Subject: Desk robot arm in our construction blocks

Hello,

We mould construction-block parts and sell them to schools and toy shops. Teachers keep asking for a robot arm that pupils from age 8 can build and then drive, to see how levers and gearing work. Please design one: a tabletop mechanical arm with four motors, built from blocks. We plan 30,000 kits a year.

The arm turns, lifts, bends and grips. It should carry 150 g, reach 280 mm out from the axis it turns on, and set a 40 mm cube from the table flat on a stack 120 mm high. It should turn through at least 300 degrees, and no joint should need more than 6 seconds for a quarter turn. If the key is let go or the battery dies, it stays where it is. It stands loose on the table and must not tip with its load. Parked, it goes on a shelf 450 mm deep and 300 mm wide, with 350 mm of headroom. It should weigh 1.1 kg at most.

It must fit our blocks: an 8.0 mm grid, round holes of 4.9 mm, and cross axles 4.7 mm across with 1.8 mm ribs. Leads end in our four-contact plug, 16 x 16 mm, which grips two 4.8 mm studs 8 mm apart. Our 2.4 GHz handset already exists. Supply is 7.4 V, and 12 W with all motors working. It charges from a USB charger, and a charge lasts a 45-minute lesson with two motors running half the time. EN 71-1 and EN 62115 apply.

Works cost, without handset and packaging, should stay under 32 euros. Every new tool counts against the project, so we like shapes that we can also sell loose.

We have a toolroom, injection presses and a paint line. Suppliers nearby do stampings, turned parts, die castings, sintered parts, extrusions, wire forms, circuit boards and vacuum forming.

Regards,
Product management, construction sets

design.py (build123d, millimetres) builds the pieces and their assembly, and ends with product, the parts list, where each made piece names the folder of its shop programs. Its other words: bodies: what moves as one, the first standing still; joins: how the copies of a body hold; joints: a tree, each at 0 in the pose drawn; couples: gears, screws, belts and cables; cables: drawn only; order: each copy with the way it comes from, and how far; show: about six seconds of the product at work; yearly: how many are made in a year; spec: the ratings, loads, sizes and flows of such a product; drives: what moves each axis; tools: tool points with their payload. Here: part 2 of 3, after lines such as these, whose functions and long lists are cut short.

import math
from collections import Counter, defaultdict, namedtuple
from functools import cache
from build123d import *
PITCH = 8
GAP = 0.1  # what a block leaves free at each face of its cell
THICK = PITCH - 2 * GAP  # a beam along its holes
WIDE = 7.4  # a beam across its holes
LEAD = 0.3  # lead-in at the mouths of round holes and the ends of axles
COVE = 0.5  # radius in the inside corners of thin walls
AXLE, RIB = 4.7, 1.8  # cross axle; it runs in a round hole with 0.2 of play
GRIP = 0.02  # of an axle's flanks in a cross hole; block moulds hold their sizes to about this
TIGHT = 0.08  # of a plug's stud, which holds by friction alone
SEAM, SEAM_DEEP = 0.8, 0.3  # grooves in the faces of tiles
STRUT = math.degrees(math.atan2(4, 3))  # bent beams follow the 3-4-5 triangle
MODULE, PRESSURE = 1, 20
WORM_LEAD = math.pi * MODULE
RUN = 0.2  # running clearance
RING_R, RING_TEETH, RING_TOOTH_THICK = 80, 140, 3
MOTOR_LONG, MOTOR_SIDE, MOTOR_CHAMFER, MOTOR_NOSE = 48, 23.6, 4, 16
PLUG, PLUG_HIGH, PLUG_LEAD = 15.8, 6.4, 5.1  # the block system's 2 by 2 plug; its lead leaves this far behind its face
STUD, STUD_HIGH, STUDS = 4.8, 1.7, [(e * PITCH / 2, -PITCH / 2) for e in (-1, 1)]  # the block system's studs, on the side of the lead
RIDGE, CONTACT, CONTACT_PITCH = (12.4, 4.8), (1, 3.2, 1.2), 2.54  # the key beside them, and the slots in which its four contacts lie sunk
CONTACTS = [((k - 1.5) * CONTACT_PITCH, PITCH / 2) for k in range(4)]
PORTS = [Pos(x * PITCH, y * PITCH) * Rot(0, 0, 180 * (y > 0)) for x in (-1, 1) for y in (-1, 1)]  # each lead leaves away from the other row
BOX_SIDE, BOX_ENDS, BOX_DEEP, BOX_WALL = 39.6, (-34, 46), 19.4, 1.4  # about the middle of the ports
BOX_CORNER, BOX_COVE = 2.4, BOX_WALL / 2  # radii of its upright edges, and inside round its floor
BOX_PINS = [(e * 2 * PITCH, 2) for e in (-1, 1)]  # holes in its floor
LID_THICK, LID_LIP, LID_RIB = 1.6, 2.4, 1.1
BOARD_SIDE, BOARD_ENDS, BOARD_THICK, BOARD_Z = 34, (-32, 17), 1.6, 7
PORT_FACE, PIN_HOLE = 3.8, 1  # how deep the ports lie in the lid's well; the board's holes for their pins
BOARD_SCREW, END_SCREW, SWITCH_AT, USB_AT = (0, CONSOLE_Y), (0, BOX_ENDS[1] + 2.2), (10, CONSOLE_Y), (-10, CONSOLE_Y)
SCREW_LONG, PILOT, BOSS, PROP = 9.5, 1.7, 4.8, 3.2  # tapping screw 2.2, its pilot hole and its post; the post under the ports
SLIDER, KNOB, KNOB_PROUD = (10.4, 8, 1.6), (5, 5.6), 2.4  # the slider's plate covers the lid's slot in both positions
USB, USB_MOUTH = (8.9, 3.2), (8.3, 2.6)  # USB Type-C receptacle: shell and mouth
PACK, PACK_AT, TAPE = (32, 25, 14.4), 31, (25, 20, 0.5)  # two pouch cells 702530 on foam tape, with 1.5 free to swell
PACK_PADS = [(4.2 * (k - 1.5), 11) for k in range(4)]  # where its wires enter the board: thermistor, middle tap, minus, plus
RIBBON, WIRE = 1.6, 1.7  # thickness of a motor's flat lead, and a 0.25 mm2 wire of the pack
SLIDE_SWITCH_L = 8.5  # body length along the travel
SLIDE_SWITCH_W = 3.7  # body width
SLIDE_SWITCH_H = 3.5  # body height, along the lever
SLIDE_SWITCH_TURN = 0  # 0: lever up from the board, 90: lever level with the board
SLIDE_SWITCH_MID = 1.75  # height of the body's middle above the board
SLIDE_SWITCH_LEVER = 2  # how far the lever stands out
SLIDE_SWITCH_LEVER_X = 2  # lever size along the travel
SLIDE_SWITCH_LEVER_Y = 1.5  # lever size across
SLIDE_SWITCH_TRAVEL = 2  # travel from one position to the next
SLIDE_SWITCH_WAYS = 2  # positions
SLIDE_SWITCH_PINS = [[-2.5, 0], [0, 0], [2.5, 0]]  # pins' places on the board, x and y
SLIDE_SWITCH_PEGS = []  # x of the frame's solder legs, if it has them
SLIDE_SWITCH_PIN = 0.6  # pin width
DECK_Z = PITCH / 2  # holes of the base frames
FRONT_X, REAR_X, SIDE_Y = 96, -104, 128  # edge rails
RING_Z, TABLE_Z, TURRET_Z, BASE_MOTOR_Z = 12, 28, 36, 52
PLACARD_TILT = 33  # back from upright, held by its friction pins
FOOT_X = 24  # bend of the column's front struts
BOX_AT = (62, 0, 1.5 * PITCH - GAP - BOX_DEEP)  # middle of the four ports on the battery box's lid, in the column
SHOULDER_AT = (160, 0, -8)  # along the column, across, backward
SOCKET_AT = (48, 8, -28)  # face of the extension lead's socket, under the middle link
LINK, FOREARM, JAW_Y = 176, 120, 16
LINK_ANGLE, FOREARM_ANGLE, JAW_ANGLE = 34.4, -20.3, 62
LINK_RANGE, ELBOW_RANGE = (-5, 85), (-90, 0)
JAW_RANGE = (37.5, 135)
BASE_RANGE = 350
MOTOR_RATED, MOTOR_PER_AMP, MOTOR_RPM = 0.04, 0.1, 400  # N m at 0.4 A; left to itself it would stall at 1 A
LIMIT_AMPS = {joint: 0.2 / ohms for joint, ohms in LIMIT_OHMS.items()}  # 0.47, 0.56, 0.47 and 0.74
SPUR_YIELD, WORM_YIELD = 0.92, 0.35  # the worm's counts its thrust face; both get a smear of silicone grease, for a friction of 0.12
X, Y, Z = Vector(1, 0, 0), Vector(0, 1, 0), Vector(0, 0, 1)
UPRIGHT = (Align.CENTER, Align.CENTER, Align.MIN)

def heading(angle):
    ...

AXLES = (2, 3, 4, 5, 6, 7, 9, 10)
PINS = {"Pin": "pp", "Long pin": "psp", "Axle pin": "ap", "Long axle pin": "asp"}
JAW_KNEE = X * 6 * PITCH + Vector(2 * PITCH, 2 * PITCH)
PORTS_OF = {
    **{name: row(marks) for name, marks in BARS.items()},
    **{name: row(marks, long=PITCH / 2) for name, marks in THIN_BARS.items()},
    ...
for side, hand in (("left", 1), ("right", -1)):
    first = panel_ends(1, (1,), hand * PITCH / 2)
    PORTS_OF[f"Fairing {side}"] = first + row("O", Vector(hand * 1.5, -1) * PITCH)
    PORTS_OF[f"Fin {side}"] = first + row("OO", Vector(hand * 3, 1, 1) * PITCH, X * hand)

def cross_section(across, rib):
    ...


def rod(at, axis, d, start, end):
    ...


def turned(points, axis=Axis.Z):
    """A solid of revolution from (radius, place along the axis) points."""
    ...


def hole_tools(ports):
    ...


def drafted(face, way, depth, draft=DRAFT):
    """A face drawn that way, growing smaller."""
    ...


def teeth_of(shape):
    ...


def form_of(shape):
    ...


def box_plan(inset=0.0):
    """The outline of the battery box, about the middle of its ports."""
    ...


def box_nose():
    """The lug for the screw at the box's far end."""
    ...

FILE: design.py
def make_battery_case():
    """A closed tray with two blind cross holes in its floor, posts for the screws and under the ports, and a rib that the pack lies against."""
    ports, board_top = PORTS_OF["Battery case"], BOARD_Z + BOARD_THICK
    rim, floor = Pos(0, 0, LID_THICK), BOX_DEEP - BOX_WALL
    outside = [drafted(rim * box_plan().face(), Z, BOX_DEEP - LID_THICK), drafted(rim * box_nose().face(), Z, SCREW_LONG + GAP)]
    inside = drafted(rim * box_plan(BOX_WALL).face(), Z, floor - LID_THICK)
    posts = [Solid.make_cone(d / 2, d / 2 + 1.2 * GAP, floor - board_top, Plane((x, y, board_top))) for (x, y), d in ((BOARD_SCREW, BOSS), ((0, 0), PROP))]
    posts += [Solid.make_cone(3.4, 3.5, PITCH + 1 - GAP, Plane(p.at - Z * (PITCH / 2 + 1))) for p in ports]
    posts.append(drafted(Pos(0, PACK_AT - PACK[1] / 2 - 0.8, floor) * Face.make_rect(PACK[0], 1), -Z, 2.5))
    pilots = [Solid.make_cone(PILOT / 2 + 0.05, PILOT / 2 - 0.05, SCREW_LONG - 1, Plane((x, y, z))) for (x, y), z in ((BOARD_SCREW, board_top), (END_SCREW, LID_THICK))]
    tools = [drafted(Pos(x, y, BOX_DEEP) * cross_section(AXLE + GAP, RIB + GAP).face(), -Z, PITCH - GAP) for x, y in BOX_PINS]  # they grip in their lower half
    with BuildPart() as case:
        add(outside)
        fillet(faces().sort_by(Axis.Z)[-1].edges(), BOX_COVE + BOX_WALL)
        add(inside, mode=Mode.SUBTRACT)
        chamfer(faces().sort_by(Axis.Z)[0].inner_wires()[0].edges(), COVE)  # leads the lid's lip in, and clears its root
        add(posts)
        fillet(edges().filter_by_position(Axis.Z, floor - GAP, floor + GAP), BOX_COVE)
        add(tools + pilots, mode=Mode.SUBTRACT)
    return case.part


def make_battery_lid():
    """The front of the box: a well round the ports whose wall reaches down to the board, fitted openings for slider and charging socket, a deep lip, and a well for the board's screw."""
    plate, field = box_plan() + box_nose(), 4 * PITCH + 2 * GAP
    lip = [drafted(Pos(0, 0, LID_THICK) * box_plan(BOX_WALL + GAP).face(), Z, LID_LIP), drafted(Pos(0, 0, LID_THICK + LID_LIP) * box_plan(BOX_WALL + GAP + LID_RIB).face(), -Z, LID_LIP)]
    collar = [drafted(Face.make_rect(field + 2 * LID_RIB + 0.4, field + 2 * LID_RIB + 0.4), Z, BOARD_Z), drafted(Face.make_rect(field + 0.2, field + 0.2), Z, BOARD_Z)]
    collar[1] = collar[1].fillet(COVE, collar[1].edges().group_by(Axis.Z)[1])
    well = turned([(0, 0), (2.35, 0), (2.25, BOARD_Z - LID_THICK), (0, BOARD_Z - LID_THICK)])
    with BuildPart() as lid:
        extrude(plate, amount=LID_THICK, dir=Z)
        add([lip[0] - lip[1], collar[0]])
        add(collar[1], mode=Mode.SUBTRACT)
        ledge, *floors = faces().filter_by(Plane.XY).filter_by_position(Axis.Z, LID_THICK - GAP, LID_THICK + GAP).sort_by(lambda face: -face.bounding_box().diagonal)
        beside_collar = edges().filter_by(Axis.Y).filter_by_position(Axis.Z, LID_THICK + LID_LIP - GAP, LID_THICK + LID_LIP + GAP).filter_by(lambda edge: abs(edge.center().Y) < GAP)
        fillet([*beside_collar, *(edge for wire in (*ledge.inner_wires(), *[floor.outer_wire() for floor in floors]) for edge in wire.edges())], COVE)
        with Locations(BOARD_SCREW):
            Cone(3.5, 3.4, BOARD_Z, align=UPRIGHT)
            fillet(edges(Select.NEW).filter_by_position(Axis.Z, LID_THICK - GAP, LID_THICK + GAP), LEAD)
            add(well, mode=Mode.SUBTRACT)
        with Locations(BOARD_SCREW, END_SCREW):
            Cylinder(1.2, 2 * PITCH, mode=Mode.SUBTRACT)
        with BuildSketch():
            with Locations(SWITCH_AT):
                Rectangle(KNOB[0] + SLIDE_SWITCH_TRAVEL + 2 * RUN, KNOB[1] + 2 * RUN)
            with Locations(USB_AT):
                SlotOverall(USB[0] + 2 * RUN, USB[1] + 2 * RUN)
        extrude(amount=LID_THICK, mode=Mode.SUBTRACT)
    return lid.part


def make_switch_slider():
    """A ribbed knob on a plate, pressed on the switch's lever; it is clear, and the two lamps shine through it."""
    long, wide, thick = SLIDER
    top = LID_THICK + GAP + KNOB_PROUD
    with BuildPart() as slider:
        with BuildSketch():
            RectangleRounded(long, wide, 1)
        extrude(amount=-thick)
        with BuildSketch():
            RectangleRounded(*KNOB, 0.5)
        extrude(amount=top, taper=1)
        with Locations((0, 0, top)), GridLocations(2, 0, 2, 1):
            Box(SEAM, wide, 2 * SEAM_DEEP, mode=Mode.SUBTRACT)
        with BuildSketch(Plane.XY.offset(-thick)):
            Rectangle(SLIDE_SWITCH_LEVER_X - 2 * GRIP, SLIDE_SWITCH_LEVER_Y - 2 * GRIP)
        extrude(amount=2.8, mode=Mode.SUBTRACT)
    return slider.part


def make_control_board():
    """Radio controller, four current-limited motor drivers and the charger."""
    low, high = BOARD_ENDS
    with BuildPart() as board:
        with BuildSketch():
            with Locations((0, (low + high) / 2)):
                RectangleRounded(BOARD_SIDE, high - low, 1)
            with Locations(BOARD_SCREW):
                Circle(1.2, mode=Mode.SUBTRACT)
            with Locations(*[port * Pos(x, y) for port in PORTS for x, y in CONTACTS], *[Pos(*SWITCH_AT) * Pos(x, y) for x, y in SLIDE_SWITCH_PINS]):
                Circle(PIN_HOLE / 2, mode=Mode.SUBTRACT)
        extrude(amount=BOARD_THICK)
    return board.part


# ---------------------------------------------------------------- bought units
def make_motor_case():
    """Medium block motor, face at x = 0: four pin holes round the output."""
    tools = hole_tools(PORTS_OF["Motor case"])
    with BuildPart() as case:
        with BuildSketch(Plane.YZ.offset(-GAP)):
            RectangleRounded(MOTOR_SIDE, MOTOR_SIDE, MOTOR_CHAMFER)
        extrude(amount=-MOTOR_NOSE)
        with BuildSketch(Plane.YZ.offset(-MOTOR_NOSE)):
            Rectangle(MOTOR_SIDE - 0.6, MOTOR_SIDE - 0.6)
            chamfer(vertices(), MOTOR_CHAMFER)
        extrude(amount=MOTOR_NOSE + GAP - MOTOR_LONG)
        chamfer(faces().sort_by(Axis.X)[0].edges(), 1.2)
        add([rod(Vector(), -X, WIDE + RUN, 0, PITCH + 1), *tools], mode=Mode.SUBTRACT)
    return case.part


def make_motor_output():
    blank, tools = rod(Vector(), -X, WIDE, GAP, PITCH + 0.9), hole_tools(PORTS_OF["Motor output"])
    with BuildPart() as output:
        add(blank)
        add(tools, mode=Mode.SUBTRACT)
    return output.part


def plug_face():
    """What a block plug goes on, below z = 0: two studs, and a key with four contacts sunk in slots."""
    with BuildPart() as face:
        with BuildSketch():
            with Locations(*STUDS):
                Circle(STUD / 2)
            with Locations((0, PITCH / 2)):
                RectangleRounded(*RIDGE, 0.5)
        extrude(amount=-STUD_HIGH)
        with Locations(*[(x, y, -STUD_HIGH) for x, y in CONTACTS]):
            Box(*CONTACT, align=UPRIGHT, mode=Mode.SUBTRACT)
    return face.solids()


def make_plug():
    """Square four-way block plug, face at z = 0; it grips the two studs, and a further plug can be stacked on its back."""
    back = [Pos(0, 0, -PLUG_HIGH) * piece for piece in plug_face()]
    with BuildPart() as plug:
        with BuildSketch():
            RectangleRounded(PLUG, PLUG, 0.6)
        extrude(amount=-PLUG_HIGH)
        add(back)
        with BuildSketch():
            with Locations(*STUDS):
                Circle((STUD - TIGHT) / 2)
            with Locations((0, PITCH / 2)):
                Rectangle(RIDGE[0] + RUN, RIDGE[1] + RUN)
        extrude(amount=-STUD_HIGH - RUN, mode=Mode.SUBTRACT)
    return plug.part


def make_socket():
    """The extension lead's socket, face at z = 0, with a pin hole in its back."""
    face, tools = plug_face(), hole_tools(PORTS_OF["Socket"])
    with BuildPart() as socket:
        with BuildSketch():
            RectangleRounded(PLUG, PLUG, 0.6)
        extrude(amount=PITCH - GAP)
        add(tools, mode=Mode.SUBTRACT)
        add(face)
    return socket.part


def make_port():
    """The same socket for a board, face at z = 0: a hollow plinth with four solder pins."""
    face, high, top = plug_face(), BOARD_Z - PORT_FACE, 1.2
    with BuildPart() as port:
        with BuildSketch():
            RectangleRounded(PLUG, PLUG, 0.6)
        extrude(amount=high)
        with Locations((0, 0, top)):
            Box(PLUG - 2, PLUG - 2, high, align=UPRIGHT, mode=Mode.SUBTRACT)
        with Locations(*[(x, y, top) for x, y in CONTACTS]):
            Box(0.64, 0.64, high - top + BOARD_THICK + 1, align=UPRIGHT)
        add(face)
    return port.part


def make_slide_switch_body():
    run = SLIDE_SWITCH_TRAVEL * (SLIDE_SWITCH_WAYS - 1)
    with BuildPart() as body:
        with Locations(Location((0, 0, SLIDE_SWITCH_MID), (SLIDE_SWITCH_TURN, 0, 0))):
            Box(SLIDE_SWITCH_L - 0.4, SLIDE_SWITCH_W - 0.4, SLIDE_SWITCH_H)  # base
            with Locations((0, 0, 0.4)):
                Box(SLIDE_SWITCH_L, SLIDE_SWITCH_W, SLIDE_SWITCH_H - 0.8)  # steel frame folded round it
            with Locations((0, 0, SLIDE_SWITCH_H / 2)):
                Box(SLIDE_SWITCH_LEVER_X + run + 0.2, SLIDE_SWITCH_LEVER_Y + 0.2, 2, mode=Mode.SUBTRACT)
        with Locations(*[(x, y, -1.2) for x, y in SLIDE_SWITCH_PINS]):
            Box(SLIDE_SWITCH_PIN, 0.4, 4)
        for x in SLIDE_SWITCH_PEGS:
            with Locations((x, 0, -1)):
                Box(0.3, 1.1, 4)
    return body.part


def make_slide_switch_lever():
    with BuildPart() as lever:  # drawn at the -x end of its travel
        with Locations(Location((-SLIDE_SWITCH_TRAVEL * (SLIDE_SWITCH_WAYS - 1) / 2, 0, SLIDE_SWITCH_MID), (SLIDE_SWITCH_TURN, 0, 0))):
            with Locations((0, 0, SLIDE_SWITCH_H / 2 - 0.95)):
                Box(SLIDE_SWITCH_LEVER_X, SLIDE_SWITCH_LEVER_Y, SLIDE_SWITCH_LEVER + 0.95, align=(Align.CENTER, Align.CENTER, Align.MIN))
    return lever.part


def make_charging_socket():
    """Upright USB Type-C receptacle, on the board at z = 0; its mouth is flush with the lid."""
    with BuildPart() as socket:
        with BuildSketch():
            SlotOverall(*USB)
        extrude(amount=BOARD_Z)
        with BuildSketch(Plane.XY.offset(BOARD_Z)):
            SlotOverall(*USB_MOUTH)
        extrude(amount=-6.2, mode=Mode.SUBTRACT)
        Box(6.7, 0.7, BOARD_Z - 1.7, align=UPRIGHT)
    return socket.part


def make_foam_pad():
    with BuildPart() as pad:
        Box(*TAPE, align=(Align.CENTER, Align.CENTER, Align.MAX))
    return pad.part


def make_battery_pack():
    with BuildPart() as pack:
        Box(*PACK, align=(Align.CENTER, Align.CENTER, Align.MAX))
        fillet(edges().filter_by(Axis.X), 2)
    return pack.part


def make_screw():
    """Pan-head tapping screw 2.2 x 9.5."""
    return turned([(0, -SCREW_LONG), (0.2, -SCREW_LONG), (1.1, 1.8 - SCREW_LONG), (1.1, 0), (2.1, 0), (2.1, 1.1), (1.4, 1.8), (0, 1.8)])


# ---------------------------------------------------------------- placing blocks
# A block is named by its shape and colour. Every copy is noted in KIT, in the frame of the whole product, with the body that carries it.
COLOURS = {"black": "#303234 plastic", "grey": "#b0b2b4 plastic", "white": "#f1f1ef plastic", "blue": "#1672cc plastic",
           "red": "#b01f2a plastic", "slate": "#63666a plastic", "silver": "#c9c8c4 plastic", "clear": "clear"}
LACQUER, LACQUERED = "#c9c8c4 paint", ("Fairing", "Fin", "Head fin", "Nose tile", "Hose", "Crown")  # the other silver blocks are of pearl plastic
Copy = namedtuple("Copy", "name block shape place body")
Unit = namedtuple("Unit", "name place steps")
KIT, COUNT, JOINTS, COUPLES = [], Counter(), [], []
SIDES = (1, -1)
CLEAR = 130  # how far a block is moved to be clear of the rest


def shape_of(block):
    shape, _, colour = block.rpartition(" ")
    return shape if colour in COLOURS else block


def turn(place, way):
    return (place * Pos(way)).position - place.position


def xyz(vector):
    return [round(v, 4) for v in vector]


class Link:
    """A frame in which blocks are placed, and the body that they move with."""

    def __init__(self, place, body):
        self.place, self.body = place, body

    def point(self, *at):
        return (self.place * Pos(*at)).position

    def way(self, way):
        return turn(self.place, way)

    def put(self, block, at=(0, 0, 0), x=X, z=Z):
        COUNT[block] += 1
        KIT.append(Copy(f"{block}-{COUNT[block]}", block, shape_of(block), self.place * Plane(at, x, z).location, self.body))
        return KIT[-1]

    def along(self, block, at, way):
        """A pin, axle or sleeve, from its first cell."""
        return self.put(block, at, way, X if abs(way.Z) > 0.5 else Z)

    def on_axis(self, block, at):
        """A gear, worm or bush on the Z axis of a shaft."""
        return self.put(block, (0, 0, at)) if block.startswith("Gear") else self.put(block, (0, 0, at), Z, Y)

    def panel(self, block, at, edge, out):
        """A curved panel by the way to its straight edge and the way that its flat face looks."""
        return self.put(block, at, edge.cross(out), out)

    def steps(self, way, *items, path=None):
        """Steps that put these on, in this order, from that side."""
        steps = []
        for item in flat(items):
            if isinstance(item, Unit):
                steps.append({"group": item.name, "steps": item.steps})
            move = {"path": [xyz(self.way(p)) for p in path]} if path else {"from": xyz(self.way(way)), "travel": CLEAR}
            steps.append({"put": ["@" * isinstance(item, Unit) + item.name], **move})
        return steps

    def layers(self, way, *items):
        """Steps that stack these toward that side: each pin after the layer under its collar."""
        return self.steps(way, sorted(flat(items), key=self.level(way)))

    def level(self, way):
        """How far toward that side an item comes in a stack."""
        toward = self.way(way)

        def level(item):
            shape = getattr(item, "shape", "")
            middle = item.place.position.dot(toward)
            run = turn(item.place, X).dot(toward)
            if shape in PINS:
                return round(middle + run * PITCH / 2, 1)
            if shape.startswith(("Axle", "Joiner")) and shape[-1].isdigit():
                return round(middle + min(run * PITCH * (int(shape.split()[1]) - 1), 0) + shape.startswith("Axle"), 1)
            return round(middle, 1)

        return level

    def unit(self, name, steps, at=(0, 0, 0)):
        """Blocks that are built aside and put on as one."""
        COUNT[name] += 1
        return Unit(f"{name} {COUNT[name]}", self.place * Pos(*at), steps)


def flat(items):
    return [i for item in items for i in ([item] if isinstance(item, (Copy, Unit)) else flat(item))]


def hinge(name, on, link, **more):
    JOINTS.append({"name": name, "type": "hinge", "on": on, "moves": link.body, "at": xyz(link.place.position), "axis": xyz(link.way(Z)), **more})


def geared_place(mate, middle, block):
    """The place of a gear, turned to mesh with mate."""
    shape, centre = shape_of(block), (mate.place.inverse() * Pos(middle)).position
    toward = math.degrees(math.atan2(centre.Y, centre.X))
    rolled = ((toward - form_of(mate.shape).clock) * teeth_of(mate.shape) + 180) / teeth_of(shape)
    return mate.place * Pos(centre) * Rot(0, 0, toward + 180 + rolled - form_of(shape).clock)


def geared(name, carrier, at, block, mate, joint, sense=1):
    """A shaft on the carrier whose gear, at this place, meshes with mate; gives the shaft and that gear."""
    shaft = Link(geared_place(mate, carrier.point(*at), block), name)
    wheel = shaft.on_axis(block, 0)
    hinge(name, carrier.body, shaft)
    COUPLES.append({"follows": name, "drive": joint, "ratio": -sense * teeth_of(mate.shape) / teeth_of(wheel.shape), "between": [wheel.name, mate.name]})
    return shaft, wheel

def wormed(name, carrier, at, way, mate, joint):
    """A shaft on the carrier whose worm, at this place, meshes with mate; gives the shaft and the worm."""
    teeth, middle, axis = teeth_of(mate.shape), carrier.point(*at), carrier.way(way)
    centre = (mate.place.inverse() * Pos(middle)).position
    tooth = math.radians(form_of(mate.shape).clock - math.degrees(math.atan2(centre.Y, centre.X))) * MODULE * teeth / 2
    inward = (mate.place.position - middle).normalized()
    sense = round(inward.cross(turn(mate.place, Z)).dot(axis))
    crest = inward.rotate(Axis((0, 0, 0), axis), -360 * (sense * tooth / WORM_LEAD + 0.5))
    shaft = Link(Plane(middle, crest, axis).location, name)
    worm = shaft.on_axis("Worm black", 0)
    hinge(name, carrier.body, shaft)
    COUPLES.append({"follows": name, "drive": joint, "ratio": -sense * teeth, "between": [worm.name, mate.name]})
    return shaft, worm


def motor(carrier, shaft, face, way, pins):
    """A motor with its face at this place, looking that way, and its output on the shaft; gives the pair and its step."""
    case = carrier.along("Motor case", face, way)
    at = (shaft.place.inverse() * carrier.place * Pos(*face)).position
    output = shaft.put("Motor output", at, Z * round(carrier.way(way).dot(shaft.way(Z))), X)
    studs = [carrier.along(block, Vector(face) + side * PITCH - way * PITCH / 2, way) for block, side in pins]
    return [case.name, output.name], [{"put": [case.name, output.name]}, *carrier.steps(way, studs)]


BASE, TURRET = Link(Location(), "base"), Link(Location(), "turret")
COLUMN = Link(Pos(FOOT_X, 0, TURRET_Z) * Rot(0, STRUT - 180, 0), "turret")  # x up the column, z backward
MIDDLE = Link(Pos(COLUMN.point(*SHOULDER_AT)) * Rot(0, -LINK_ANGLE, 0), "link")  # x toward the elbow
FORE = Link(Pos(MIDDLE.point(LINK, 0, 0)) * Rot(0, -FOREARM_ANGLE, 0), "forearm")  # x toward the claw
BOX = Link(COLUMN.place * Plane(BOX_AT, -Y, Z).location, "turret")  # y up the column, z backward
LEVEL = Rot(90, 0, 0)  # a hinge whose positive turn lifts
hinge("base", "base", TURRET, range=[-BASE_RANGE / 2, BASE_RANGE / 2])
hinge("shoulder", "turret", Link(MIDDLE.place * LEVEL, "link"), range=[round(a - LINK_ANGLE, 1) for a in LINK_RANGE])
hinge("elbow", "link", Link(FORE.place * LEVEL, "forearm"), range=[round(a - FOREARM_ANGLE + LINK_ANGLE, 1) for a in ELBOW_RANGE])


# ---------------------------------------------------------------- base
def base_floor():
    """Ten frames and four beams, pinned from the middle outward, with the pedestal's risers."""
    b, z = BASE, DECK_Z
    steps = b.steps(Z, [b.put("Frame 7 black", (48 * e, 0, z)) for e in SIDES])
    for s in SIDES:
        way = Y * s
        blocks = [b.put("Beam 9 black", (-32, 24 * s, z), X, Y), b.put("Beam 7 black", (-24, 24 * s, z + 8), X, Y), b.put("Beam 15 black", (-56, 80 * s, z), X, Y)]
        blocks += [b.put("Beam 3 black", (16, 16 * s, z), Z, Y), b.put("L beam black", (-16, 16 * s, z), Z, Y), b.along("Pin black", (0, 16 * s, z), way)]  # its foot braces the risers
        for e in SIDES:
            blocks += [b.put("Beam 2 black", (24 * e, 16 * s, z + 8), Z, Y), b.put("Frame 7 black", (56 * e, 48 * s, z), Y)]
            blocks += [b.along("Pin black", (x * e, y * s, z + up), way) for x, y, up in ((32, 16, 0), (48, 16, 0), (64, 16, 0), (16, 16, 8), (24, 16, 8), (48, 72, 0), (40, 80, 0))]
            blocks += [b.along("Pin blue", (16 * e, 16 * s, z), way), b.along("Long pin blue", (56 * e, 72 * s, z), way)]
        blocks += [b.put("Frame 7 black", (56 * e, 104 * s, z)) for e in SIDES]
        if s < 0:
            blocks += [b.along("Pin black", (-16, -80, z), way), b.put("Beam 2 black", (-16, -88, z), X, Y), b.along("Long pin blue", (-8, -88, z), way)]
            blocks += [b.put("Beam 1 black", (-8, y, z), X, Y) for y in (-96, -104)]
        steps += b.layers(way, blocks)
    return steps


def end_rail(x, e):
    """The front (e = 1) or rear rail: corners, connectors and joiners, with stripes of thin beams and a link in the middle."""
    b, z, inward = BASE, DECK_Z, X * -e
    link = x - e * (16 if e > 0 else 24)
    blocks = [b.along("Axle 5 grey", (x, -16, z), Y), b.along("Long pin blue", (link, -8, z), Y), b.along("Long pin blue", (x - 8 * e, -8, z), Y)]
    blocks += [b.put("Beam 3 grey", (link, 0, z), -inward, Y)] + ([b.along("Bush grey", (x, 0, z), Y)] if e < 0 else [])
    for s in SIDES:
        blocks += [b.put("Beam 2 grey" if e > 0 else "Beam 3 grey", (x, 8 * s, z), inward, Y), b.put("Eye pin black", (link, 8 * s, z), inward, Y)]
        blocks += [b.along("Joiner 3 grey", (x, y * s, z), Y * s) for y in (16, 64)]
        blocks += [b.along("Axle 5 grey", (x, 32 * s, z), Y * s), b.along("Axle 2 red", (x, 80 * s, z), Y * s)]
        blocks += [b.put("Thin beam 2 black" if e > 0 else "Thin beam 2 grey", (x, y * s, z), inward, Y) for y in (38, 46, 54)]
        blocks += [b.along("Half bush grey", (x, y * s, z), Y) for y in (42, 50, 58)]
        blocks += [b.put("Line connector grey", (x, 96 * s, z), Y, X), b.put("Axle hub grey", (x, 112 * s, z), Y, X), b.put("Corner grey", (x, SIDE_Y * s, z), inward, Z * e * s)]
    return b.unit("rail", b.layers(Y, blocks))


def base_rails():
    b, z = BASE, DECK_Z
    far = [b.along("Axle 2 red", (80, SIDE_Y, z), X), b.along("Axle 3 grey", (-96, SIDE_Y, z), X), b.along("Bush grey", (-88, SIDE_Y, z), X)]
    posts = b.layers(X, [b.put("Corner grey", (40 * e, SIDE_Y, z), Z, Y * -e) for e in SIDES], b.along("Axle 9 grey", (-32, SIDE_Y, z), X))
    steps = b.steps(Y, [b.along("Pin black", (x * e, 120, z), Y) for x in (40, 56, 72) for e in SIDES], b.unit("posts", posts))
    for e in SIDES:
        run = [b.put("Line connector grey", (72 * e, SIDE_Y, z), X, Y), b.put("Eye axle grey", (56 * e, SIDE_Y, z), X * e, Y)]
        steps += b.steps(Y, b.unit("side rail", b.layers(X * e, run, far[:1] if e > 0 else far[1:])))
    front = [b.put("End connector grey", (72, -SIDE_Y, z), X, Y), b.along("Axle 2 red", (80, -SIDE_Y, z), X)]
    rear = [b.put("Line connector grey", (-72, -SIDE_Y, z), X, Y), b.along("Axle 3 grey", (-96, -SIDE_Y, z), X), b.along("Bush white", (-88, -SIDE_Y, z), X)]
    steps += b.steps(-Y, [b.along("Pin black", (72 * e, -120, z), -Y) for e in SIDES], b.unit("side rail", b.layers(X, front)), b.unit("side rail", b.layers(-X, rear)))
    steps += b.steps(X, [b.along("Long pin black", (80, y * s, z), X) for y in (96, 112) for s in SIDES], [b.put("Beam 3 black", (88, 96 * s, z), Y * s, X) for s in SIDES], end_rail(FRONT_X, 1))
    spacers = [[b.along("Axle pin blue", (-88, 112 * s, z), X), b.along("Joiner 2 grey", (-88, 112 * s, z), -X), b.along("Axle pin black", (-96, 112 * s, z), -X)] for s in SIDES]
    return steps + b.steps(-X, spacers, end_rail(REAR_X, -1))


def pipe(colour, x, y, half, *between):
    """A bridge of two elbows on the frames, along x."""
    b, top = BASE, DECK_Z + 16
    elbows = [b.put(f"Pipe elbow {colour}", (x + half * e, y, top), X * -e, Y * -e) for e in SIDES]
    feet = [b.along("Axle pin blue", (x + half * e, y, DECK_Z + 8), -Z) for e in SIDES]
    return b.layers(X, elbows, between) + b.steps(-Z, feet)


def base_trim():
    """Deck, handrail, pipes, fittings and placard."""
    b, z, top = BASE, DECK_Z, DECK_Z + 16
    rail = [b.along("Axle 9 grey", (24, SIDE_Y, top), X), b.along("Axle 10 grey", (-96, SIDE_Y, top), X), b.along("Axle 3 grey", (-8, SIDE_Y, top), X)]
    rail += [[b.put("Eye axle black", (40 * e, SIDE_Y, top), -Z, X), b.along("Joiner 3 black", (8 * e, SIDE_Y, top), X * e)] for e in SIDES]
    silver = pipe("silver", -64, -88, 16, b.put("Axle hub slate", (-64, -88, top), X, Y))
    silver += b.steps(-Y, b.along("Axle pin black", (-64, -96, top), Y), b.along("Joiner 2 grey", (-64, -96, top), -Y))
    bridges = [
        pipe("black", (FRONT_X + REAR_X) / 2, SIDE_Y, (FRONT_X - REAR_X) / 2, rail),
        pipe("black", 0, -120, 32, b.along("Axle 7 grey", (-24, -120, top), X), b.along("Hose silver", (0, -120, top), X)),
        pipe("black", -64, -120, 16, b.along("Axle 3 black", (-72, -120, top), X), b.put("Gear 12 black", (-64, -120, top), Y, X)),
        silver]
    steps = b.steps(Z, b.put("Deck black", (0, 104, PITCH)), [b.unit("pipe", bridge) for bridge in bridges])
    for e in SIDES:
        clamp = [b.put("Thin beam 2 black", (40 * e, -126, z), Z, Y), [b.along("Axle 2 red", (40 * e, -124, h), Y) for h in (z, z + 8)], b.along("Bush black", (40 * e, -120, z + 8), Y)]
        steps += b.steps(-Y, b.unit("clamp", b.steps(Y, clamp))) + b.steps(Y, b.along("Half bush black", (40 * e, -114, z), Y), path=[Y * 4, Z * -CLEAR])
    steps += b.steps(-Y, b.put("Oval cover grey", (56, -124, z), X, -Y))
    steps += b.steps(Z, b.put("Plate black", (56, -120, 10)), b.put("Grille grey", (52, -120, 12)), b.put("Tap grey", (64, -120, 12)))
    sign = Link(Pos(80, 0, z + 8) * Plane((0, 0, 0), Y, X.rotate(Axis.Y, -PLACARD_TILT)).location, "base")
    hinge_row = [b.put("Eye pin black", (80, y, z + 8), -Z, Y) for y in (-120, -88)] + [sign.put("Eye pin black", (y, 0, 0), Z, X) for y in (-104, -96)]
    hinge_row += [b.put("Beam 1 black", (80, -112, z + 8), X, Y), b.along("Long pin blue", (80, -120, z + 8), Y), b.along("Pin blue", (80, -96, z + 8), Y)]
    board = sign.steps(Z, sign.put("Beam 7 black", (-120, 0, 8)), [sign.put("Placard tile white", (y, 8, 12)) for y in (-116, -84)])
    return steps + b.steps(Z, b.unit("placard", b.layers(Y, hinge_row) + board))


def pedestal_tops():
    """The two beams that pin the turntable's ring to the risers."""
    steps, z = [], TABLE_Z - PITCH
    for s in SIDES:
        pins = [BASE.along("Pin blue", (x, 16 * s, z), Y * s) for x in (-24, -16, -8, 8, 16, 24)]
        steps += BASE.steps(Y * s, pins, BASE.put("Beam 7 black", (-24, 24 * s, z), X, Y), path=[Y * s * 32, Z * CLEAR])
    return steps


# ---------------------------------------------------------------- turret
def ring():
    """Four quarters on axles, and two beams that hang them from the turret."""
    t, z = TURRET, RING_Z
    blocks = [t.put("Ring quarter black", (0, 0, z), heading(90 * k)) for k in range(4)]
    steps = t.steps(Z, blocks[0]) + [step for k in (1, 2, 3) for step in t.steps(heading(90 * k + 45), blocks[k])]
    steps += t.steps(Z, [t.along("Axle 2 red", (x * RING_R, y * RING_R, z), Z) for x, y in ((1, 0), (0, 1), (-1, 0))], t.along("Axle pin red", (0, -RING_R, z), Z))
    steps += t.steps(Z, t.along("Bush black", (-RING_R, 0, z + 8), Z), t.along("Half bush black", (RING_R, 0, z + 6), Z), t.put("Crown 20 silver", (RING_R, 0, z + 10)))
    steps += t.steps(Z, [t.along("Pin blue", (56 * e, 56 * s, z), Z) for e in SIDES for s in SIDES], [t.put("Beam 15 black", (56 * e, -56, z + 8), Y) for e in SIDES])
    return t.unit("ring", steps + t.steps(Z, [t.along("Axle pin blue", (x, y * s, z + 16), -Z) for x, y in ((56, 24), (-56, 40)) for s in SIDES]))


def valves():
    t, z = TURRET, RING_Z + 8
    near = [t.put("End connector black", (0, -RING_R, z), Y), t.along("Axle 2 black", (0, 8 - RING_R, z), Y), t.put("Gear 12 silver", (0, 16 - RING_R, z), X, Y)]
    return t.steps(Z, t.unit("valve", t.steps(Y, near)), [t.put("Crown 12 silver", (0, RING_R, z + 2 * e), X, Z * e) for e in (-1, 1)])


def base_drive(table):
    """Motor, worm, two 24-tooth wheels and the pinion that walks round the turntable: 72 to 1."""
    t, z, high = TURRET, TURRET_Z, BASE_MOTOR_Z
    pinion_shaft, pinion = geared("base pinion", t, (-40, 0, TABLE_Z), "Gear 20 black", table, "base", -1)
    follower = pinion_shaft.on_axis("Gear 24 black", high - TABLE_Z)
    wheel_shaft, wheel = geared("base wheel", t, (-64, 0, high), "Gear 24 slate", follower, "base pinion")
    worm_shaft, worm = wormed("base rotor", t, (-80, 0, high), Y, wheel, "base wheel")
    drive, head = motor(t, worm_shaft, (-80, 20, high), -Y, [("Pin black", Z), ("Pin black", -Z)])
    blocks = [t.put("Worm block black", (-80, 16 * s, high), X, Y) for s in SIDES]
    head += t.steps(-Y, blocks[0], worm_shaft.on_axis("Axle 6 black", -16), worm_shaft.on_axis("Half bush grey", 10), worm, worm_shaft.on_axis("Half bush grey", -10), blocks[1])
    # both upright shafts run in square blocks that are pinned between the cross beams, and in one tie beam close under their wheels, which keeps these in mesh
    bed = [t.put("Square block black", (x, 0, z)) for x in (-72, -40)]
    under = [t.put("Beam 5 black", (x, -16, z - 8), Y) for x in (-72, -56)]
    over = [t.put("Tie beam black", (-40, 0, z + 8), -X), t.along("Axle pin black", (-40, -16, z + 8), -Z), follower, wheel] + [t.along("Pin black", (x, y, z), Z) for x, y in ((-48, 0), (-40, -8))]
    for s in SIDES:
        bed += [t.put("Cross beam 11 black", (-96, 16 * s, z), X, Y)] + [t.along("Pin black", (x, 8 * s, z), Y * s) for x in (-80, -48)]
        bed += [t.along("Long pin black", (x, 8 * s, z), Y * s) for x in (-64, -32)]
        under += [t.along("Pin black", (-56, 16 * s, z - 8), Z)]
        over += [t.along("Long pin blue", (-72, 16 * s, z + 8), -Z), t.along("Pin black", (-88, 16 * s, z), Z)]
    steps = t.layers(Y, bed) + t.layers(Z, over) + t.layers(-Z, under)
    steps += t.steps(-Z, pinion_shaft.on_axis("Axle 4 black", 0), wheel_shaft.on_axis("Axle 4 black", TABLE_Z - high), wheel_shaft.on_axis("Bush black", TABLE_Z - high))
    return drive, t.unit("base drive", steps + t.steps(Z, t.unit("base motor", head))), pinion


def battery_box():
    """Board and pack side by side in a closed, screwed case, on two pins behind the front panels. Its lower end stands out under them, so that slider and charging socket face the user."""
    b, c, floor = BOX, COLUMN, BOX_DEEP - BOX_WALL
    knob, off = Link(b.place, "switch slider"), (SWITCH_AT[0] - SLIDE_SWITCH_TRAVEL / 2, SWITCH_AT[1])
    switch = [b.put("Slide switch body", (*SWITCH_AT, BOARD_Z), X, -Z).name, knob.put("Slide switch lever", (*SWITCH_AT, BOARD_Z), X, -Z).name]
    JOINTS.append({"name": "switch", "type": "slide", "on": b.body, "moves": knob.body, "at": xyz(b.point(*off, 0)), "axis": xyz(b.way(X)), "range": [0, SLIDE_SWITCH_TRAVEL], "holds_by": switch})
    board = b.steps(-Z, b.put("Control board", (0, 0, BOARD_Z)), [Link(b.place * port, b.body).put("Port", (0, 0, PORT_FACE)) for port in PORTS], b.put("Charging socket", (*USB_AT, BOARD_Z), X, -Z))
    board += [{"put": switch, "from": xyz(b.way(-Z)), "travel": CLEAR}] + b.steps(-Z, knob.put("Switch slider clear", (*off, LID_THICK + GAP), X, -Z))
    screws = [b.put("Screw", (*BOARD_SCREW, BOARD_Z - LID_THICK), X, -Z), b.put("Screw", (*END_SCREW, 0), X, -Z)]
    box = b.steps(-Z, b.put("Battery case slate"), b.put("Foam pad", (0, PACK_AT, floor)), b.put("Battery pack", (0, PACK_AT, floor - TAPE[2])), b.unit("board", board), b.put("Battery lid slate"), screws)
    pins = [b.along("Axle pin black", (x, y, BOX_DEEP - THICK / 2), Z) for x, y in BOX_PINS]
    return c.steps(-Z, pins, b.unit("battery box", box))


def column_front():
    """The four plugs, which go on when all motors are in and their leads laid, and the panels that cover them."""
    c = COLUMN
    plugs = [Link(BOX.place * port, BOX.body).put("Plug", (0, 0, PORT_FACE)) for port in PORTS]
    breast = [c.panel("Panel 7 white", (72, 16 * s, -8), Y * -s, -Z) for s in SIDES] + [c.put("Beam 3 white", (64, 0, -16), X, Y)] + [c.along("Long pin black", (u, -8, -16), Y) for u in (64, 80)]
    return c.steps(-Z, plugs, [c.along("Pin blue", (u, 24 * s, -8), Z) for u in (56, 88) for s in SIDES], c.unit("front panels", c.layers(Y, breast)))


def shoulder_drive(sector):
    """Motor, worm and 24-tooth wheel, then on each side an 8-tooth pinion that turns the large gear through an idler: 120 to 1; behind the idlers.
    At the current limit each pinion passes 59 N: 50 MPa in its teeth, 43 in the idler's, and 21 of bending in the shaft, which has a bearing on both sides of every gear."""
    c = COLUMN
    cross, idler = geared("shoulder idlers", c, (128, 16, -8), "Gear 24 wide black", sector, "shoulder")
    lay, pinion = geared("shoulder shaft", c, (128, 16, 8), "Gear 8 black", idler, "shoulder idlers")
    wheel = lay.on_axis("Gear 24 black", 16)
    rotor, worm = wormed("shoulder rotor", c, (128, 0, 24), X, wheel, "shoulder shaft")
    drive, steps = motor(c, rotor, (108, 0, 24), X, [("Pin black", Y), ("Pin black", -Y)])
    steps += c.steps(X, c.put("Worm block black", (112, 0, 24), -Z, X), rotor.on_axis("Axle 6 black", -24), rotor.on_axis("Half bush grey", -10), worm, rotor.on_axis("Half bush grey", 10),
                     c.put("Worm block black", (144, 0, 24), -Z, X))
    # the gears push the shoulder's axle forward with up to 100 N; the stop beam and two tie beams on one axle take it back to the posts, so that no pin holds it by its barbs alone
    steps += c.steps(-Z, c.put("Stop beam black", (SHOULDER_AT[0], 0, 16), -Z, Y)) + c.steps(Y, c.along("Axle 7 black", (144, -24, 16), Y))
    for s, inside in ((-1, [wheel, lay.on_axis("Axle 7 black", -8)]), (1, [])):
        out = Y * s
        bearing = [c.put("L beam black", (112, 8 * s, 8), X, Y), c.put("Beam 5 black", (112, 16 * s, 0), Z, Y)] + [c.along("Long pin black", (112, 8 * s, w), out) for w in (0, 8)]
        pins = [c.along("Long pin blue", (u, 8 * s, w), out) for u, w in ((112, 16), (112, 32), (144, 32))]
        steps += c.steps(out, pins, c.unit("shaft bearing", c.layers(out, bearing)), c.put("Tie beam black", (144, 16 * s, 32), -X, -Y)) + c.steps(Y, inside)
    steps += c.steps(Y, pinion) + c.steps(-Y, lay.on_axis("Gear 8 black", 32))
    # the idlers' axle is bare between its bushes, where the worm wheel passes
    first = c.steps(Y, cross.on_axis("Axle 7 black", -8)) + c.steps(-Y, cross.on_axis("Bush black", 24), cross.on_axis("Gear 24 wide black", 32))
    return drive, [c.unit("idler", first), c.unit("shoulder drive", steps), cross.on_axis("Bush black", 8), idler]


def column_side(s):
    """One side of turret and column: the blocks of its wall, and the steps that clad it."""
    t, c, z, out = TURRET, COLUMN, TURRET_Z, Y * s
    blocks = [t.put("Beam 5 grey", (24, y * s, z), X, Y) for y in (8, 16)] + [t.put("Strut white", (x, 24 * s, z), X, -Y) for x in (FOOT_X, FOOT_X - 40)]
    blocks += [t.put("Beam 7 black", (-80, 24 * s, z), X, Y), t.put("Beam 15 black", (-72, 32 * s, z), X, Y)]
    blocks += [t.put("End connector black", (56, 24 * s, z), -Z, Y)] + [t.along("Pin black", (x, y * s, z), out) for x, y in ((32, 8), (56, 16))]
    outer = [t.along("Pin black", (-56, 32 * s, z), out), t.put("End connector black", (-56, 40 * s, z), -Z, Y)] + [c.along("Pin black", (u, 32 * s, 8), out) for u in (112, 128)]
    if s > 0:  # on the side of the base motor
        blocks += [t.put("Beam 3 black", (-80, 40, z), X, Y), t.along("Pin black", (-64, 32, z), Y)]
    blocks += [t.along("Long pin black" if s > 0 else "Pin blue", (-72, 24 * s, z), out), t.along("Pin blue", (-40, 24 * s, z), out)]
    blocks += [t.along("Long pin blue", (x, 16 * s, z), out) for x in (-8, 0, 24, 40)]
    blocks += [t.along("Long pin black", (-16, 16 * s, z), out), t.along("Axle 3 blue", (8, 16 * s, z), out), t.along("Axle pin blue", (48, 24 * s, z), -out)]
    blocks += [c.put("Beam 7 black", (48, 16 * s, 32), X, Y), c.put("Cross beam 5 black", (48, 16 * s, 16), X, Y)]
    post = [c.put(block, (u, 24 * s, w), X, Y) for block, u, w in (("Cross beam 15 black", 32, 16), ("Cross beam 11 black", 48, 8), ("Cross beam 15 black", 48, 0), ("Cross beam 7 white", 112, -8))]
    post += [c.along("Long pin black", (u, 24 * s, 16), -Z) for u in (72, 104)] + [c.along("Pin blue", (u, 24 * s, 0), -Z) for u in (120, 136, 152)]
    blocks += [c.unit("post", c.layers(-Z, post), (0, 24 * s, 0)), c.put("Cross beam 15 black", (16, 32 * s, 0), X, Y)]
    blocks += [c.put("Beam 9 black", (u, y * s, w), X, Y) for u, y, w in ((80, 24, 32), (72, 32, 8))]
    blocks += [c.along("Pin black", (u, y * s, w), out) for u, y, w in ((48, 16, 16), (80, 16, 16), (56, 16, 32), (96, 16, 32), (16, 24, 0), (32, 24, 0), (48, 24, 0), (80, 24, 0), (128, 24, 0), (104, 24, 32), (136, 24, 32))]
    blocks += [c.along("Axle pin blue", (64, 24 * s, 32), -out)]
    blocks += [c.along("Long pin black", (u, 24 * s, 8), out) for u in (80, 96)] + [c.along("Long pin black", (u, 16 * s, 32), out) for u in (48, 80)]
    hand = "left" if s > 0 else "right"
    front = [c.panel("Panel 11 white", (104, 32 * s, 0), Z, out), c.panel(f"Fairing {hand} silver", (60, 32 * s, 0), Z, out), c.put("Beam 1 silver", (152, 40 * s, 8), Z, X)]
    front += [c.along("Pin black", (u, 40 * s, w), X) for u, w in ((56, 0), (56, 8), (144, 8))]
    rear = [c.panel("Panel 7 white", (u, 32 * s, 24), -Z, out) for u in (64, 120)] + [c.panel(f"Fin {hand} silver", (148, 32 * s, 24), -Z, out), c.put("Beam 2 silver", (32, 40 * s, 16), Z, X)]
    rear += [c.along("Pin blue", (u, 40 * s, w), X) for u in (32, 88, 144) for w in (16, 24)]
    return blocks, t.steps(out, outer, c.unit("side panels", c.layers(X, front)), c.unit("rear panels", c.layers(X, rear)), c.along("Pin silver", (48, 32 * s, -8), out))


def turret(sector):
    """One wall is built lying on its side; turntable and gearboxes go on to its pins and bearings, and the other wall closes them in."""
    t, c = TURRET, COLUMN
    table = BASE.put("Turntable ring grey", (0, 0, TABLE_Z))
    turntable = t.unit("turntable", t.steps(Z, table, t.put("Turntable hub black", (0, 0, TABLE_Z)), BASE.put("Turntable retainer grey", (0, 0, TABLE_Z))))
    (base_motor, base_gears, base_pinion), (shoulder_motor, shoulder_gears) = base_drive(table), shoulder_drive(sector)
    (left, left_panels), (right, right_panels) = column_side(1), column_side(-1)
    nose = [t.put("Beam 3 grey", (24, 0, TURRET_Z), X, Y), t.put("Pin block grey", (48, 0, TURRET_Z), X, Y)]
    steps = t.layers(Y, right) + t.steps(Y, turntable, base_gears, shoulder_gears, nose, [t.along("Long pin black", (x, 8, TURRET_Z), -Y) for x in (24, 40, 48, 56)]) + t.layers(Y, left)
    steps += t.steps(-Z, base_pinion, t.along("Axle pin black", (64, 0, TURRET_Z), -Z), t.put("End connector black", (64, 0, TURRET_Z - 8), -Y))
    steps += left_panels + right_panels + battery_box()
    return base_motor, shoulder_motor, t.unit("turret", steps + t.steps(-Z, ring()))


# ---------------------------------------------------------------- middle link
def elbow_drive(sector):
    """Motor, 8 to 16, worm on a wide 16-tooth wheel, and the cross shaft with both pinions: 80 to 1; between the pinions.
    At the current limit the wheel's tooth bears 60 N, or 33 MPa. Gives the motor, the blocks of the cross shaft, and the steps that put in the rest."""
    m = MIDDLE
    cross, driver = geared("elbow shaft", m, (LINK - 24, 24, -16), "Gear 16 black", sector, "elbow")
    wheel = cross.on_axis("Gear 16 wide slate", 24)
    worm_shaft, worm = wormed("elbow worm", m, (LINK - 24, 0, -4), X, wheel, "elbow shaft")
    big = worm_shaft.on_axis("Gear 16 wide slate", -24)
    rotor, pinion = geared("elbow rotor", m, (128, 0, 8), "Gear 8 black", big, "elbow worm")
    drive, head = motor(m, rotor, (116, 0, 8), X, [("Pin black", Y), ("Pin black", -Y)])
    head += m.steps(X, m.put("Square block black", (120, 0, 8), Z, X))
    gears = m.steps(X, big, worm_shaft.on_axis("Axle 6 black", -24), m.put("Offset block black", (136, 0, -8), Z, X), worm_shaft.on_axis("Half bush grey", -10), worm,
                    worm_shaft.on_axis("Half bush grey", 10), m.put("Offset block black", (168, 0, -8), Z, X))
    steps = m.steps(Y, m.unit("elbow motor", head), m.unit("elbow worm", gears), wheel) + m.steps(Z, pinion) + m.steps(X, rotor.on_axis("Axle 3 black", -16))
    shaft = {1: [cross.on_axis("Bush black", 16), driver], -1: [cross.on_axis("Gear 16 black", 48), cross.on_axis("Axle 7 black", 0), cross.on_axis("Bush black", 32)]}
    return drive, shaft, steps


def middle_link(sectors, elbow_sector):
    """Built like the turret, from one side to the other, with the elbow motor's lead and the extension lead laid in. Gives the motor, the steps that hang the link, and those that close it over the claw's lead."""
    m = MIDDLE
    drive, shaft, middle = elbow_drive(elbow_sector)
    middle += m.steps(Y, m.put("L beam black", (24, 0, 16), -X, -Y), m.put("L beam black", (40, 0, -16), X, -Y), m.put("L beam black", (LINK, 0, 16), -X, -Y))
    walls, covers = {}, []
    for s in SIDES:
        out = Y * s
        idle = Link(geared_place(sectors[s], m.point(32, 16 * s, 0), "Gear 24 black"), "link")  # in mesh with the large gear, but both ride on the link: it never turns
        blocks = [m.put("Cross beam 15 black", (a, y * s, -16), X, Y) for a, y in ((8, 8), (56, 16))] + [m.put("Cross beam 7 black", (8, 8 * s, 16), X, Y)]
        blocks += [m.put("Beam 9 black", (-8, 8 * s, 0), X, Y), m.put("Beam 15 black", (64, 16 * s, 0), X, Y), m.put("Beam 15 black", (40, 16 * s, 16), X, Y)]
        blocks += [m.put("Beam 3 black", (a, y * s, 16), X, Y) for a, y in ((144, 8), (160, 16))] + [m.put("Beam 1 black", (168, 8 * s, 16), X, Y), m.put("Beam 2 black", (LINK, 8 * s, 8), Z, Y)]
        blocks += [m.put("Beam 9 black", (24, 24 * s, 0), X, Y)]  # splices the middle chord
        blocks += [m.put("Beam 2 black", (48, 24 * s, 8), Z, Y), m.put("Beam 2 black", (56, 24 * s, 16), X, Y)]
        blocks += [sectors[s], idle.on_axis("Gear 24 black", 0), idle.put("Axle pin blue", (0, 0, 0), Z * s, X), shaft[s], m.put("Beam 1 black", (56, 16 * s, 0), X, Y)]
        blocks += [m.along("Axle pin red", (a, 16 * s, 0), -out) for a in (-8, 8, 16)] + [m.along("Pin blue", (48, 16 * s, 16), out), m.along("Long axle pin grey", (56, 24 * s, 0), -out)]
        blocks += [m.along("Pin black", (a, y * s, b), out) for a, y, b in ((72, 8, -16), (104, 8, -16), (136, 8, -16), (168, 8, -16), (120, 8, 0), (136, 8, 0), (168, 8, 0), (40, 8, 16), (120, 8, 16),
                                                                          (144, 8, 16), (152, 8, 16), (160, 8, 16), (LINK, 8, 16), (64, 16, 0), (64, 16, 16), (88, 16, 0))]
        blocks += [m.along("Long pin black", (a, 8 * s, b), out) for a, b in ((48, 0), (56, 16))] + [m.along("Long pin blue", (a, 8 * s, -16), out) for a in (88, 120)]
        walls[s] = blocks
        shell = [m.panel(block, (a, 24 * s, b), edge, out) for block, a in (("Panel end silver", 72), ("Panel 7 white", 104), ("Panel end silver", 136)) for b, edge in ((-8, Z), (16, -Z))]
        for a, way in ((72, X), (136, -X)):
            shell += [m.put("Beam 2 silver", (a, 32 * s, 0), Z, X)] + [m.along("Pin black", (a, 32 * s, b), way) for b in (0, 8)] + [m.along("Axle pin blue", (a, 24 * s, b), way) for b in (-16, 24)]
        covers += m.steps(out, m.unit("link panels", m.layers(X, shell)))
    ties = [m.along("Long pin blue", (a, 8, b), -Y) for a, b in ((8, 16), (24, 0), (24, 16), (40, 0), (40, -16), (56, -16), (168, 16), (LINK, 8))]
    # a sleeve on an axle through both large gears meets the stop beam's lobe just past the top of the range, before the arm can lean over backward
    stop = [m.along("Axle 5 black", (0, -16, 16), Y), m.along("Joiner 3 black", (0, -8, 16), Y)]
    steps = m.layers(Y, walls[-1], stop) + middle + m.layers(Y, ties, walls[1])
    steps += m.steps(Z, [m.along("Pin black", (a, 8 * s, 16), Z) for a in (16, 48) for s in SIDES], m.put("Flat panel grey", (32, 0, 24)))
    roof = [m.put("Flat panel white", (104, 0, 24))]
    for s in SIDES:
        roof += [m.put("Beam 7 white", (80, 16 * s, 24), X, Y)] + [m.along("Pin black", (a, 8 * s, 24), Y * s) for a in (80, 128)] + [m.along("Pin white", (a, 16 * s, 24), Y * s) for a in (88, 120)]
    steps += m.steps(Z, m.unit("roof", m.layers(Y, roof)))
    steps += m.steps(-Z, m.along("Pin black", (48, 8, -16), -Z), m.put("Socket", SOCKET_AT, Y))
    hang = COLUMN.steps(X, m.unit("middle link", steps)) + m.steps(-Y, m.along("Axle 9 black", (0, -32, 0), Y))
    for s in SIDES:
        out = Y * s
        hang += m.steps(out, m.put("Beam 7 white", (-8, 32 * s, 0), X, Y), m.along("Axle pin grey", (-8, 40 * s, 0), -out), [m.along("Long axle pin grey", (a, 40 * s, 0), -out) for a in (24, 40)],
                        [m.along("Bush white", (a, 40 * s, 0), out) for a in (-8, 24, 40)])
    return drive, hang, covers


# ---------------------------------------------------------------- forearm and claw
def jaw(s):
    """Five layers of beams on two axles, with the pivot axle and its gear; x runs along the root, and the jaw bends toward y."""
    pivot = Link(FORE.place * Pos(FOREARM, JAW_Y * s, 0) * Rot(0, 0, JAW_ANGLE * s), "left jaw" if s > 0 else "right jaw")
    j = Link(pivot.place * Rot(90 + 90 * s, 0, 0), pivot.body)
    knee, wheel = JAW_KNEE.X, pivot.on_axis("Gear 24 white" if s > 0 else "Gear 24 offset white", 0)
    blocks = [wheel] + [j.along("Axle 5 grey", (x, y, -16), Z) for x, y in ((0, 0), (knee, 32), (knee, 64))]
    for e in SIDES:
        blocks += [j.put("Jaw beam black", (0, 0, 8 * e)), j.put("Jaw beam black", (knee, 64, 16 * e), -Y, -Z), j.put("Thin beam 5 black", (knee, 32, 2 * e), Y), j.put("Beam 2 black", (knee, 56, 8 * e), Y)]
        blocks += [j.along("Pin black", (x, y, 8 * e), Z * e) for x, y in ((40, 0), (knee, 24), (knee, 56))] + [j.along("Axle pin black", (32, 0, 16 * e), Z * -e)]
    root = blocks.pop(1)
    return pivot, wheel, j.unit("jaw", j.layers(Z, blocks) + j.steps(Z, root))


def forearm(sectors):
    f = FORE
    (left, left_wheel, left_jaw), (right, right_wheel, right_jaw) = jaw(1), jaw(-1)
    hinge("claw", "forearm", left, range=[a - JAW_ANGLE for a in JAW_RANGE])
    hinge("right jaw", "forearm", right)
    rotor, worm = wormed("claw rotor", f, (FOREARM, 0, 0), X, left_wheel, "claw")
    COUPLES.append({"follows": "right jaw", "drive": "claw rotor", "ratio": -1 / COUPLES[-1]["ratio"], "between": [right_wheel.name, worm.name]})
    drive, head = motor(f, rotor, (92, 0, 0), X, [("Pin black", Y), ("Pin black", -Y)])
    head += f.steps(X, f.put("Square block black", (96, 0, 0), Z, X), [f.along("Long pin blue", (104, 0, 8 * e), -X) for e in SIDES], f.put("Cross beam 5 grey", (104, -16, 8), Y))
    steps = f.steps(Z, f.put("Frame 11 black", (64, 0, -8))) + f.steps(Z, f.unit("claw motor", head), path=[X * -PITCH, Z * CLEAR])
    steps += f.steps(X, rotor.on_axis("Axle 7 black", -32), rotor.on_axis("Half bush grey", -18), rotor.on_axis("Bush black", -12), worm, rotor.on_axis("Half bush grey", 10), f.put("Cross beam 3 grey", (136, -8, 0), Y))
    top, bottom = f.steps(Z, f.put("Frame 7 grey", (112, 0, 16))), f.steps(-Z, f.put("Frame 7 grey", (112, 0, -16)))
    posts = [f.put("Beam 5 grey", (136, -16, 8), Y)]
    # the front bearing takes the worm's thrust as the claw grips, 51 N at the current limit; the leg of an L beam and an eye tie its foot to the lower frame
    foot = [f.put("L beam grey", (136, 8, -8), -X, Z), f.along("Pin black", (128, 8, -8), -Z)]
    bottom += f.steps(-X, f.put("Eye pin black", (128, 8, -16)), path=[X * -PITCH, Z * CLEAR])
    for s, claw in ((1, left_jaw), (-1, right_jaw)):
        out = Y * s
        floor = [f.put("Beam 5 black", (32, 8 * s, -16), X, Y), f.put("Pin block grey", (40, 16 * s, -16), -X, Y), f.put("Pin block grey", (56, 16 * s, -16), X, Y)]
        floor += [f.along("Pin blue", (a, 8 * s, -16), out) for a in (32, 40, 56, 64)]
        # the inner beam ends at the motor's tail, and takes the worm's thrust as the claw opens
        side = [f.put("Beam 6 black", (0, 8 * s, 0), X, Y), f.along("Pin black", (32, 8 * s, 0), out), f.put("Cross beam 11 black", (16, 16 * s, 0), X, Y)]
        steps += f.steps(-Z, [f.along("Long axle pin blue", (a, 16 * s, -16), Z) for a in (24, 72)], f.unit("floor", f.layers(out, floor)), [f.along("Pin black", (a, 16 * s, -8), -Z) for a in (88, 104)])
        steps += f.steps(Z, f.along("Pin black", (56, 16 * s, -8), Z), f.unit("forearm side", f.steps(out, side)), f.along("Long pin black", (88, 16 * s, 0), Z), f.put("Beam 3 black", (80, 16 * s, 8)))
        steps += f.steps(out, claw)
        posts += [f.along("Long pin black", (136, 8 * s, 8), -Z)] + [f.along("Pin black", (a, 16 * s, 8), Z) for a in (104, 136)]
        inside = [Y * -s * PITCH, Z * CLEAR]
        fin = [f.put("Head fin silver", (96, 8 * s, 16), X, -Y), f.along("Pin blue", (96, 8 * s, 16), out), f.along("Pin black", (128, 8 * s, 16), out)]
        top += f.steps(Z, f.unit("fin", f.steps(out, fin)), path=inside)
        sill = [f.put("Beam 3 grey", (96, 8 * s, -16), X, Y)] + [f.along("Pin blue", (a, 8 * s, -16), out) for a in (96, 112)]
        bottom += f.steps(Z, f.unit("sill", f.steps(out, sill)), path=inside)
    top += f.steps(X, f.put("Nose tile silver", (140, 0, 16), Y, X))
    steps += f.layers(Z, posts) + f.steps(-Z, foot, f.unit("lower head", bottom)) + f.steps(Z, f.unit("upper head", top), f.put("Flat panel grey", (48, 0, 16)))
    hang = []
    for s in SIDES:
        out = Y * s
        shell = [f.panel("Panel 7 white", (56, 16 * s, 8), -Z, out), f.panel("Panel end white", (24, 16 * s, 8), -Z, out), f.along("Axle pin blue", (24, 16 * s, 16), X), f.along("Pin black", (24, 24 * s, 8), X)]
        shell += [f.put("Beam 2 white", (a, 24 * s, 0), Z, X) for a in (88, 96)] + [f.along("Long pin black", (96, 24 * s, b), -X) for b in (0, 8)]
        shell = f.layers(X, shell) + f.steps(-Z, [f.put("Eye pin white", (a, 24 * s, -8), Z, Y) for a in (48, 64)])
        steps += f.steps(out, [f.along("Pin black", (a, y * s, b), out) for a, y, b in ((40, 8, 16), (48, 16, -8), (64, 16, -8))], f.unit("forearm panel", shell))
        hang += f.steps(out, [f.along("Long axle pin black", (a, 24 * s, 0), -out) for a in (8, 16)], sectors[s])
    hang += f.steps(-Y, f.along("Axle 10 black", (0, -36, 0), Y))
    for s in SIDES:
        hang += f.steps(Y * s, f.along("Bush black", (0, 32 * s, 0), Y), f.put("Disc grey", (0, 38 * s, 0), X, Y * s))
        hang += f.steps(Y * s, MIDDLE.along("Long axle pin white", (LINK - 24, 32 * s, 0), Y * -s), MIDDLE.along("Bush white", (LINK - 24, 32 * s, 0), Y))
    return drive, f.steps(X, f.unit("forearm", steps)) + hang


SHOULDER_GEARS = {s: MIDDLE.put("Gear 40 black", (0, 16 * s, 0), X, -Y) for s in SIDES}
ELBOW_GEARS = {s: FORE.put("Gear 40 black", (0, 24 * s, 0), X, -Y) for s in SIDES}
ORDER = base_floor()
BASE_MOTOR, SHOULDER_MOTOR, TOWER = turret(SHOULDER_GEARS[1])
ORDER += BASE.steps(Z, TOWER) + pedestal_tops() + base_rails() + base_trim() + valves()
ELBOW_MOTOR, HANG_LINK, LINK_PANELS = middle_link(SHOULDER_GEARS, ELBOW_GEARS[1])
CLAW_MOTOR, HANG_FOREARM = forearm(ELBOW_GEARS)
ORDER += HANG_LINK + HANG_FOREARM + LINK_PANELS + column_front() + MIDDLE.steps(-Z, MIDDLE.put("Plug", SOCKET_AT, Y))


# ---------------------------------------------------------------- leads
def lead(*stations, d=RIBBON, finish="black rubber"):
    """A lead through stations, each a link with a place and a direction in it."""
    return {"d": d, "finish": finish, "through": [[link.body, xyz(link.point(*at)), xyz(link.way(Vector(way).normalized()))] for link, at, way in stations]}


def into_port(x, y):
    """A lead enters its plug from the side that looks away from the other ports."""
    outward = math.copysign(1, y)
    return BOX, (x, y + outward * PLUG / 2, PORT_FACE - PLUG_LEAD), Y * -outward


def round_the_box(s):
    """Round the box's lower end, and up between slider and charging socket to a lower port."""
    c, y = COLUMN, 1.5 * s
    return [(c, (20.5, y, -3), -Z), (c, (26.5, y, -9), X), (c, (34.5, y, -9), X), into_port(-PITCH * s, -PITCH)]

def down_the_column(s):
    """From the channel beside the link's first brace, close round the front of the shoulder's axle, in a service loop past the idlers, and behind the front panels to an upper port.
    The loop is still slack with the link upright, and folds between the link's inner beams when it is level."""
    m, c = MIDDLE, COLUMN
    round_the_axle = [(m, (24, 6 * s, 10), -X), (m, (10, 3.5 * s, 10), (-1, -0.2 * s, -0.4)), (m, (5, 2.5 * s, 2.5), -Z)]
    service_loop = [(c, (106, 4.5 * s, -14.5), (-0.3, 0.3 * s, 1)), (c, (88, PITCH * s, -9), -X)]
    return [*round_the_axle, *service_loop, into_port(-PITCH * s, PITCH)]


def leads():
    """Each lead lies in channels that are open while its link is built, so no plug has to pass through a gap."""
    t, c, m, f, z = TURRET, COLUMN, MIDDLE, FORE, BASE_MOTOR_Z
    base = [(t, (-80, 20 + MOTOR_LONG, z), Y), (t, (-66, 82, z - 2), X), (t, (-26, 62, 45), (1, -0.8, 0)), (t, (-3, 30, 44), (0.1, -1, 0)), (c, (21.5, 10, 9), (0, -1, -1)), *round_the_box(1)]
    shoulder = [(c, (108 - MOTOR_LONG, 0, 24), -X), (c, (32, -1.5, 20), (-1, 0, -0.4)), (c, (20.5, -1.5, 7), -Z), *round_the_box(-1)]
    elbow = [(m, (116 - MOTOR_LONG, -8, 8), -X), *down_the_column(-1)]
    claw = [(f, (92 - MOTOR_LONG, 0, 4), -X), (f, (26, 3, 8), (-1, 0.5, 0.2)), (f, (6, 16, 12), (-1, 0.2, 0)), (m, (LINK - 12, 16, 8), -X), (m, (74, 16, 8), -X),
            (m, (62, 24, 8), (-0.3, 1, 0)), (m, (61, 31, 0), -Z), (m, (64, 24, -24), (0.2, -0.7, -1)), (m, (64, 13, -33), (-0.5, -1, -0.1)), (m, Vector(SOCKET_AT) + (PLUG / 2, 0, -PLUG_LEAD), -X)]
    # the extension lead is woven up between the link's two braces and round the first, which keeps its loop at the axle
    extension = [(m, Vector(SOCKET_AT) + (-PLUG / 2, -4, 4), (-1, -0.3, 0)), (m, (31, 2, -14), Z), (m, (34, 1.5, 0), (0, 0.1, 1)), *down_the_column(1)]
    edge, board_top = PACK_AT - PACK[1] / 2, BOARD_Z + BOARD_THICK
    wires = [lead((BOX, (x, edge, board_top + 5.6), -Y), (BOX, (x, y, board_top), -Z), d=WIRE, finish=f"{colour} rubber") for (x, y), colour in zip(PACK_PADS, ("yellow", "white", "black", "red"))]
    return [lead(*stations) for stations in (base, shoulder, elbow, claw, extension)] + wires


# ---------------------------------------------------------------- what holds what
def pinned():
    """A pin's barbs snap into a hole; an axle is a friction fit."""
    fits = {("pin", "round"): "snap", ("shank", "round"): "snap", ("axle", "cross"): "press"}
    cells, joins = defaultdict(list), {}
    for copy in KIT:
        for port in PORTS_OF.get(copy.shape, ()):
            for k in range(round(port.long / 2)):
                at = (copy.place * Pos(port.at + port.axis * (2 * k + 1 - port.long / 2))).position
                cells[tuple(round(v + 0.013) for v in at)].append((copy, port.kind))
    for found in cells.values():
        for stem, male in found:
            for hole, female in found:
                if (male, female) in fits and stem.body == hole.body:
                    joins[stem.name, hole.name] = fits[male, female]
    return [[*pair, how] for pair, how in joins.items()]


def drive(joint, by, ratio, spur_stages):
    """The peak is what the driver's current limit lets the motor give."""
    gain = ratio * WORM_YIELD * SPUR_YIELD ** spur_stages
    return {"joint": joint, "by": by, "rated": round(MOTOR_RATED * gain, 2), "peak": round(MOTOR_PER_AMP * LIMIT_AMPS[joint] * gain, 2), "speed": round(6 * MOTOR_RPM / ratio)}


def copies(block):
    part = made(shape_of(block))
    return [copy.place * part for copy in KIT if copy.block == block]


@cache
def made(shape):
    return globals()["make_" + folder_of(shape)]()


def folder_of(shape):
    return shape.lower().replace(" ", "_")


def finish_of(block):
    return LACQUER if block.startswith(LACQUERED) else COLOURS[block.split()[-1]]


def material_of(shape):
    if shape == "Worm":
        return "PA6"
    if shape == "Switch slider":
        return "PC"
    if shape in ("Axle 4", "Axle 7"):  # the slow shafts of the gearboxes
        return "PBT-GF30"
    return "acetal (POM)" if shape in PINS or shape.startswith(("Gear", "Half bush", "Turntable ring", "Turntable retainer")) or shape in [f"Axle {n}" for n in AXLES] else "ABS"


MOTOR = "medium block motor 7.4 V 3 W, 400 rpm, with planetary gearbox and lead"
SLIDE_SWITCH = "slide switch SPDT, 8.5 x 3.7, 2 mm travel, lever 2"
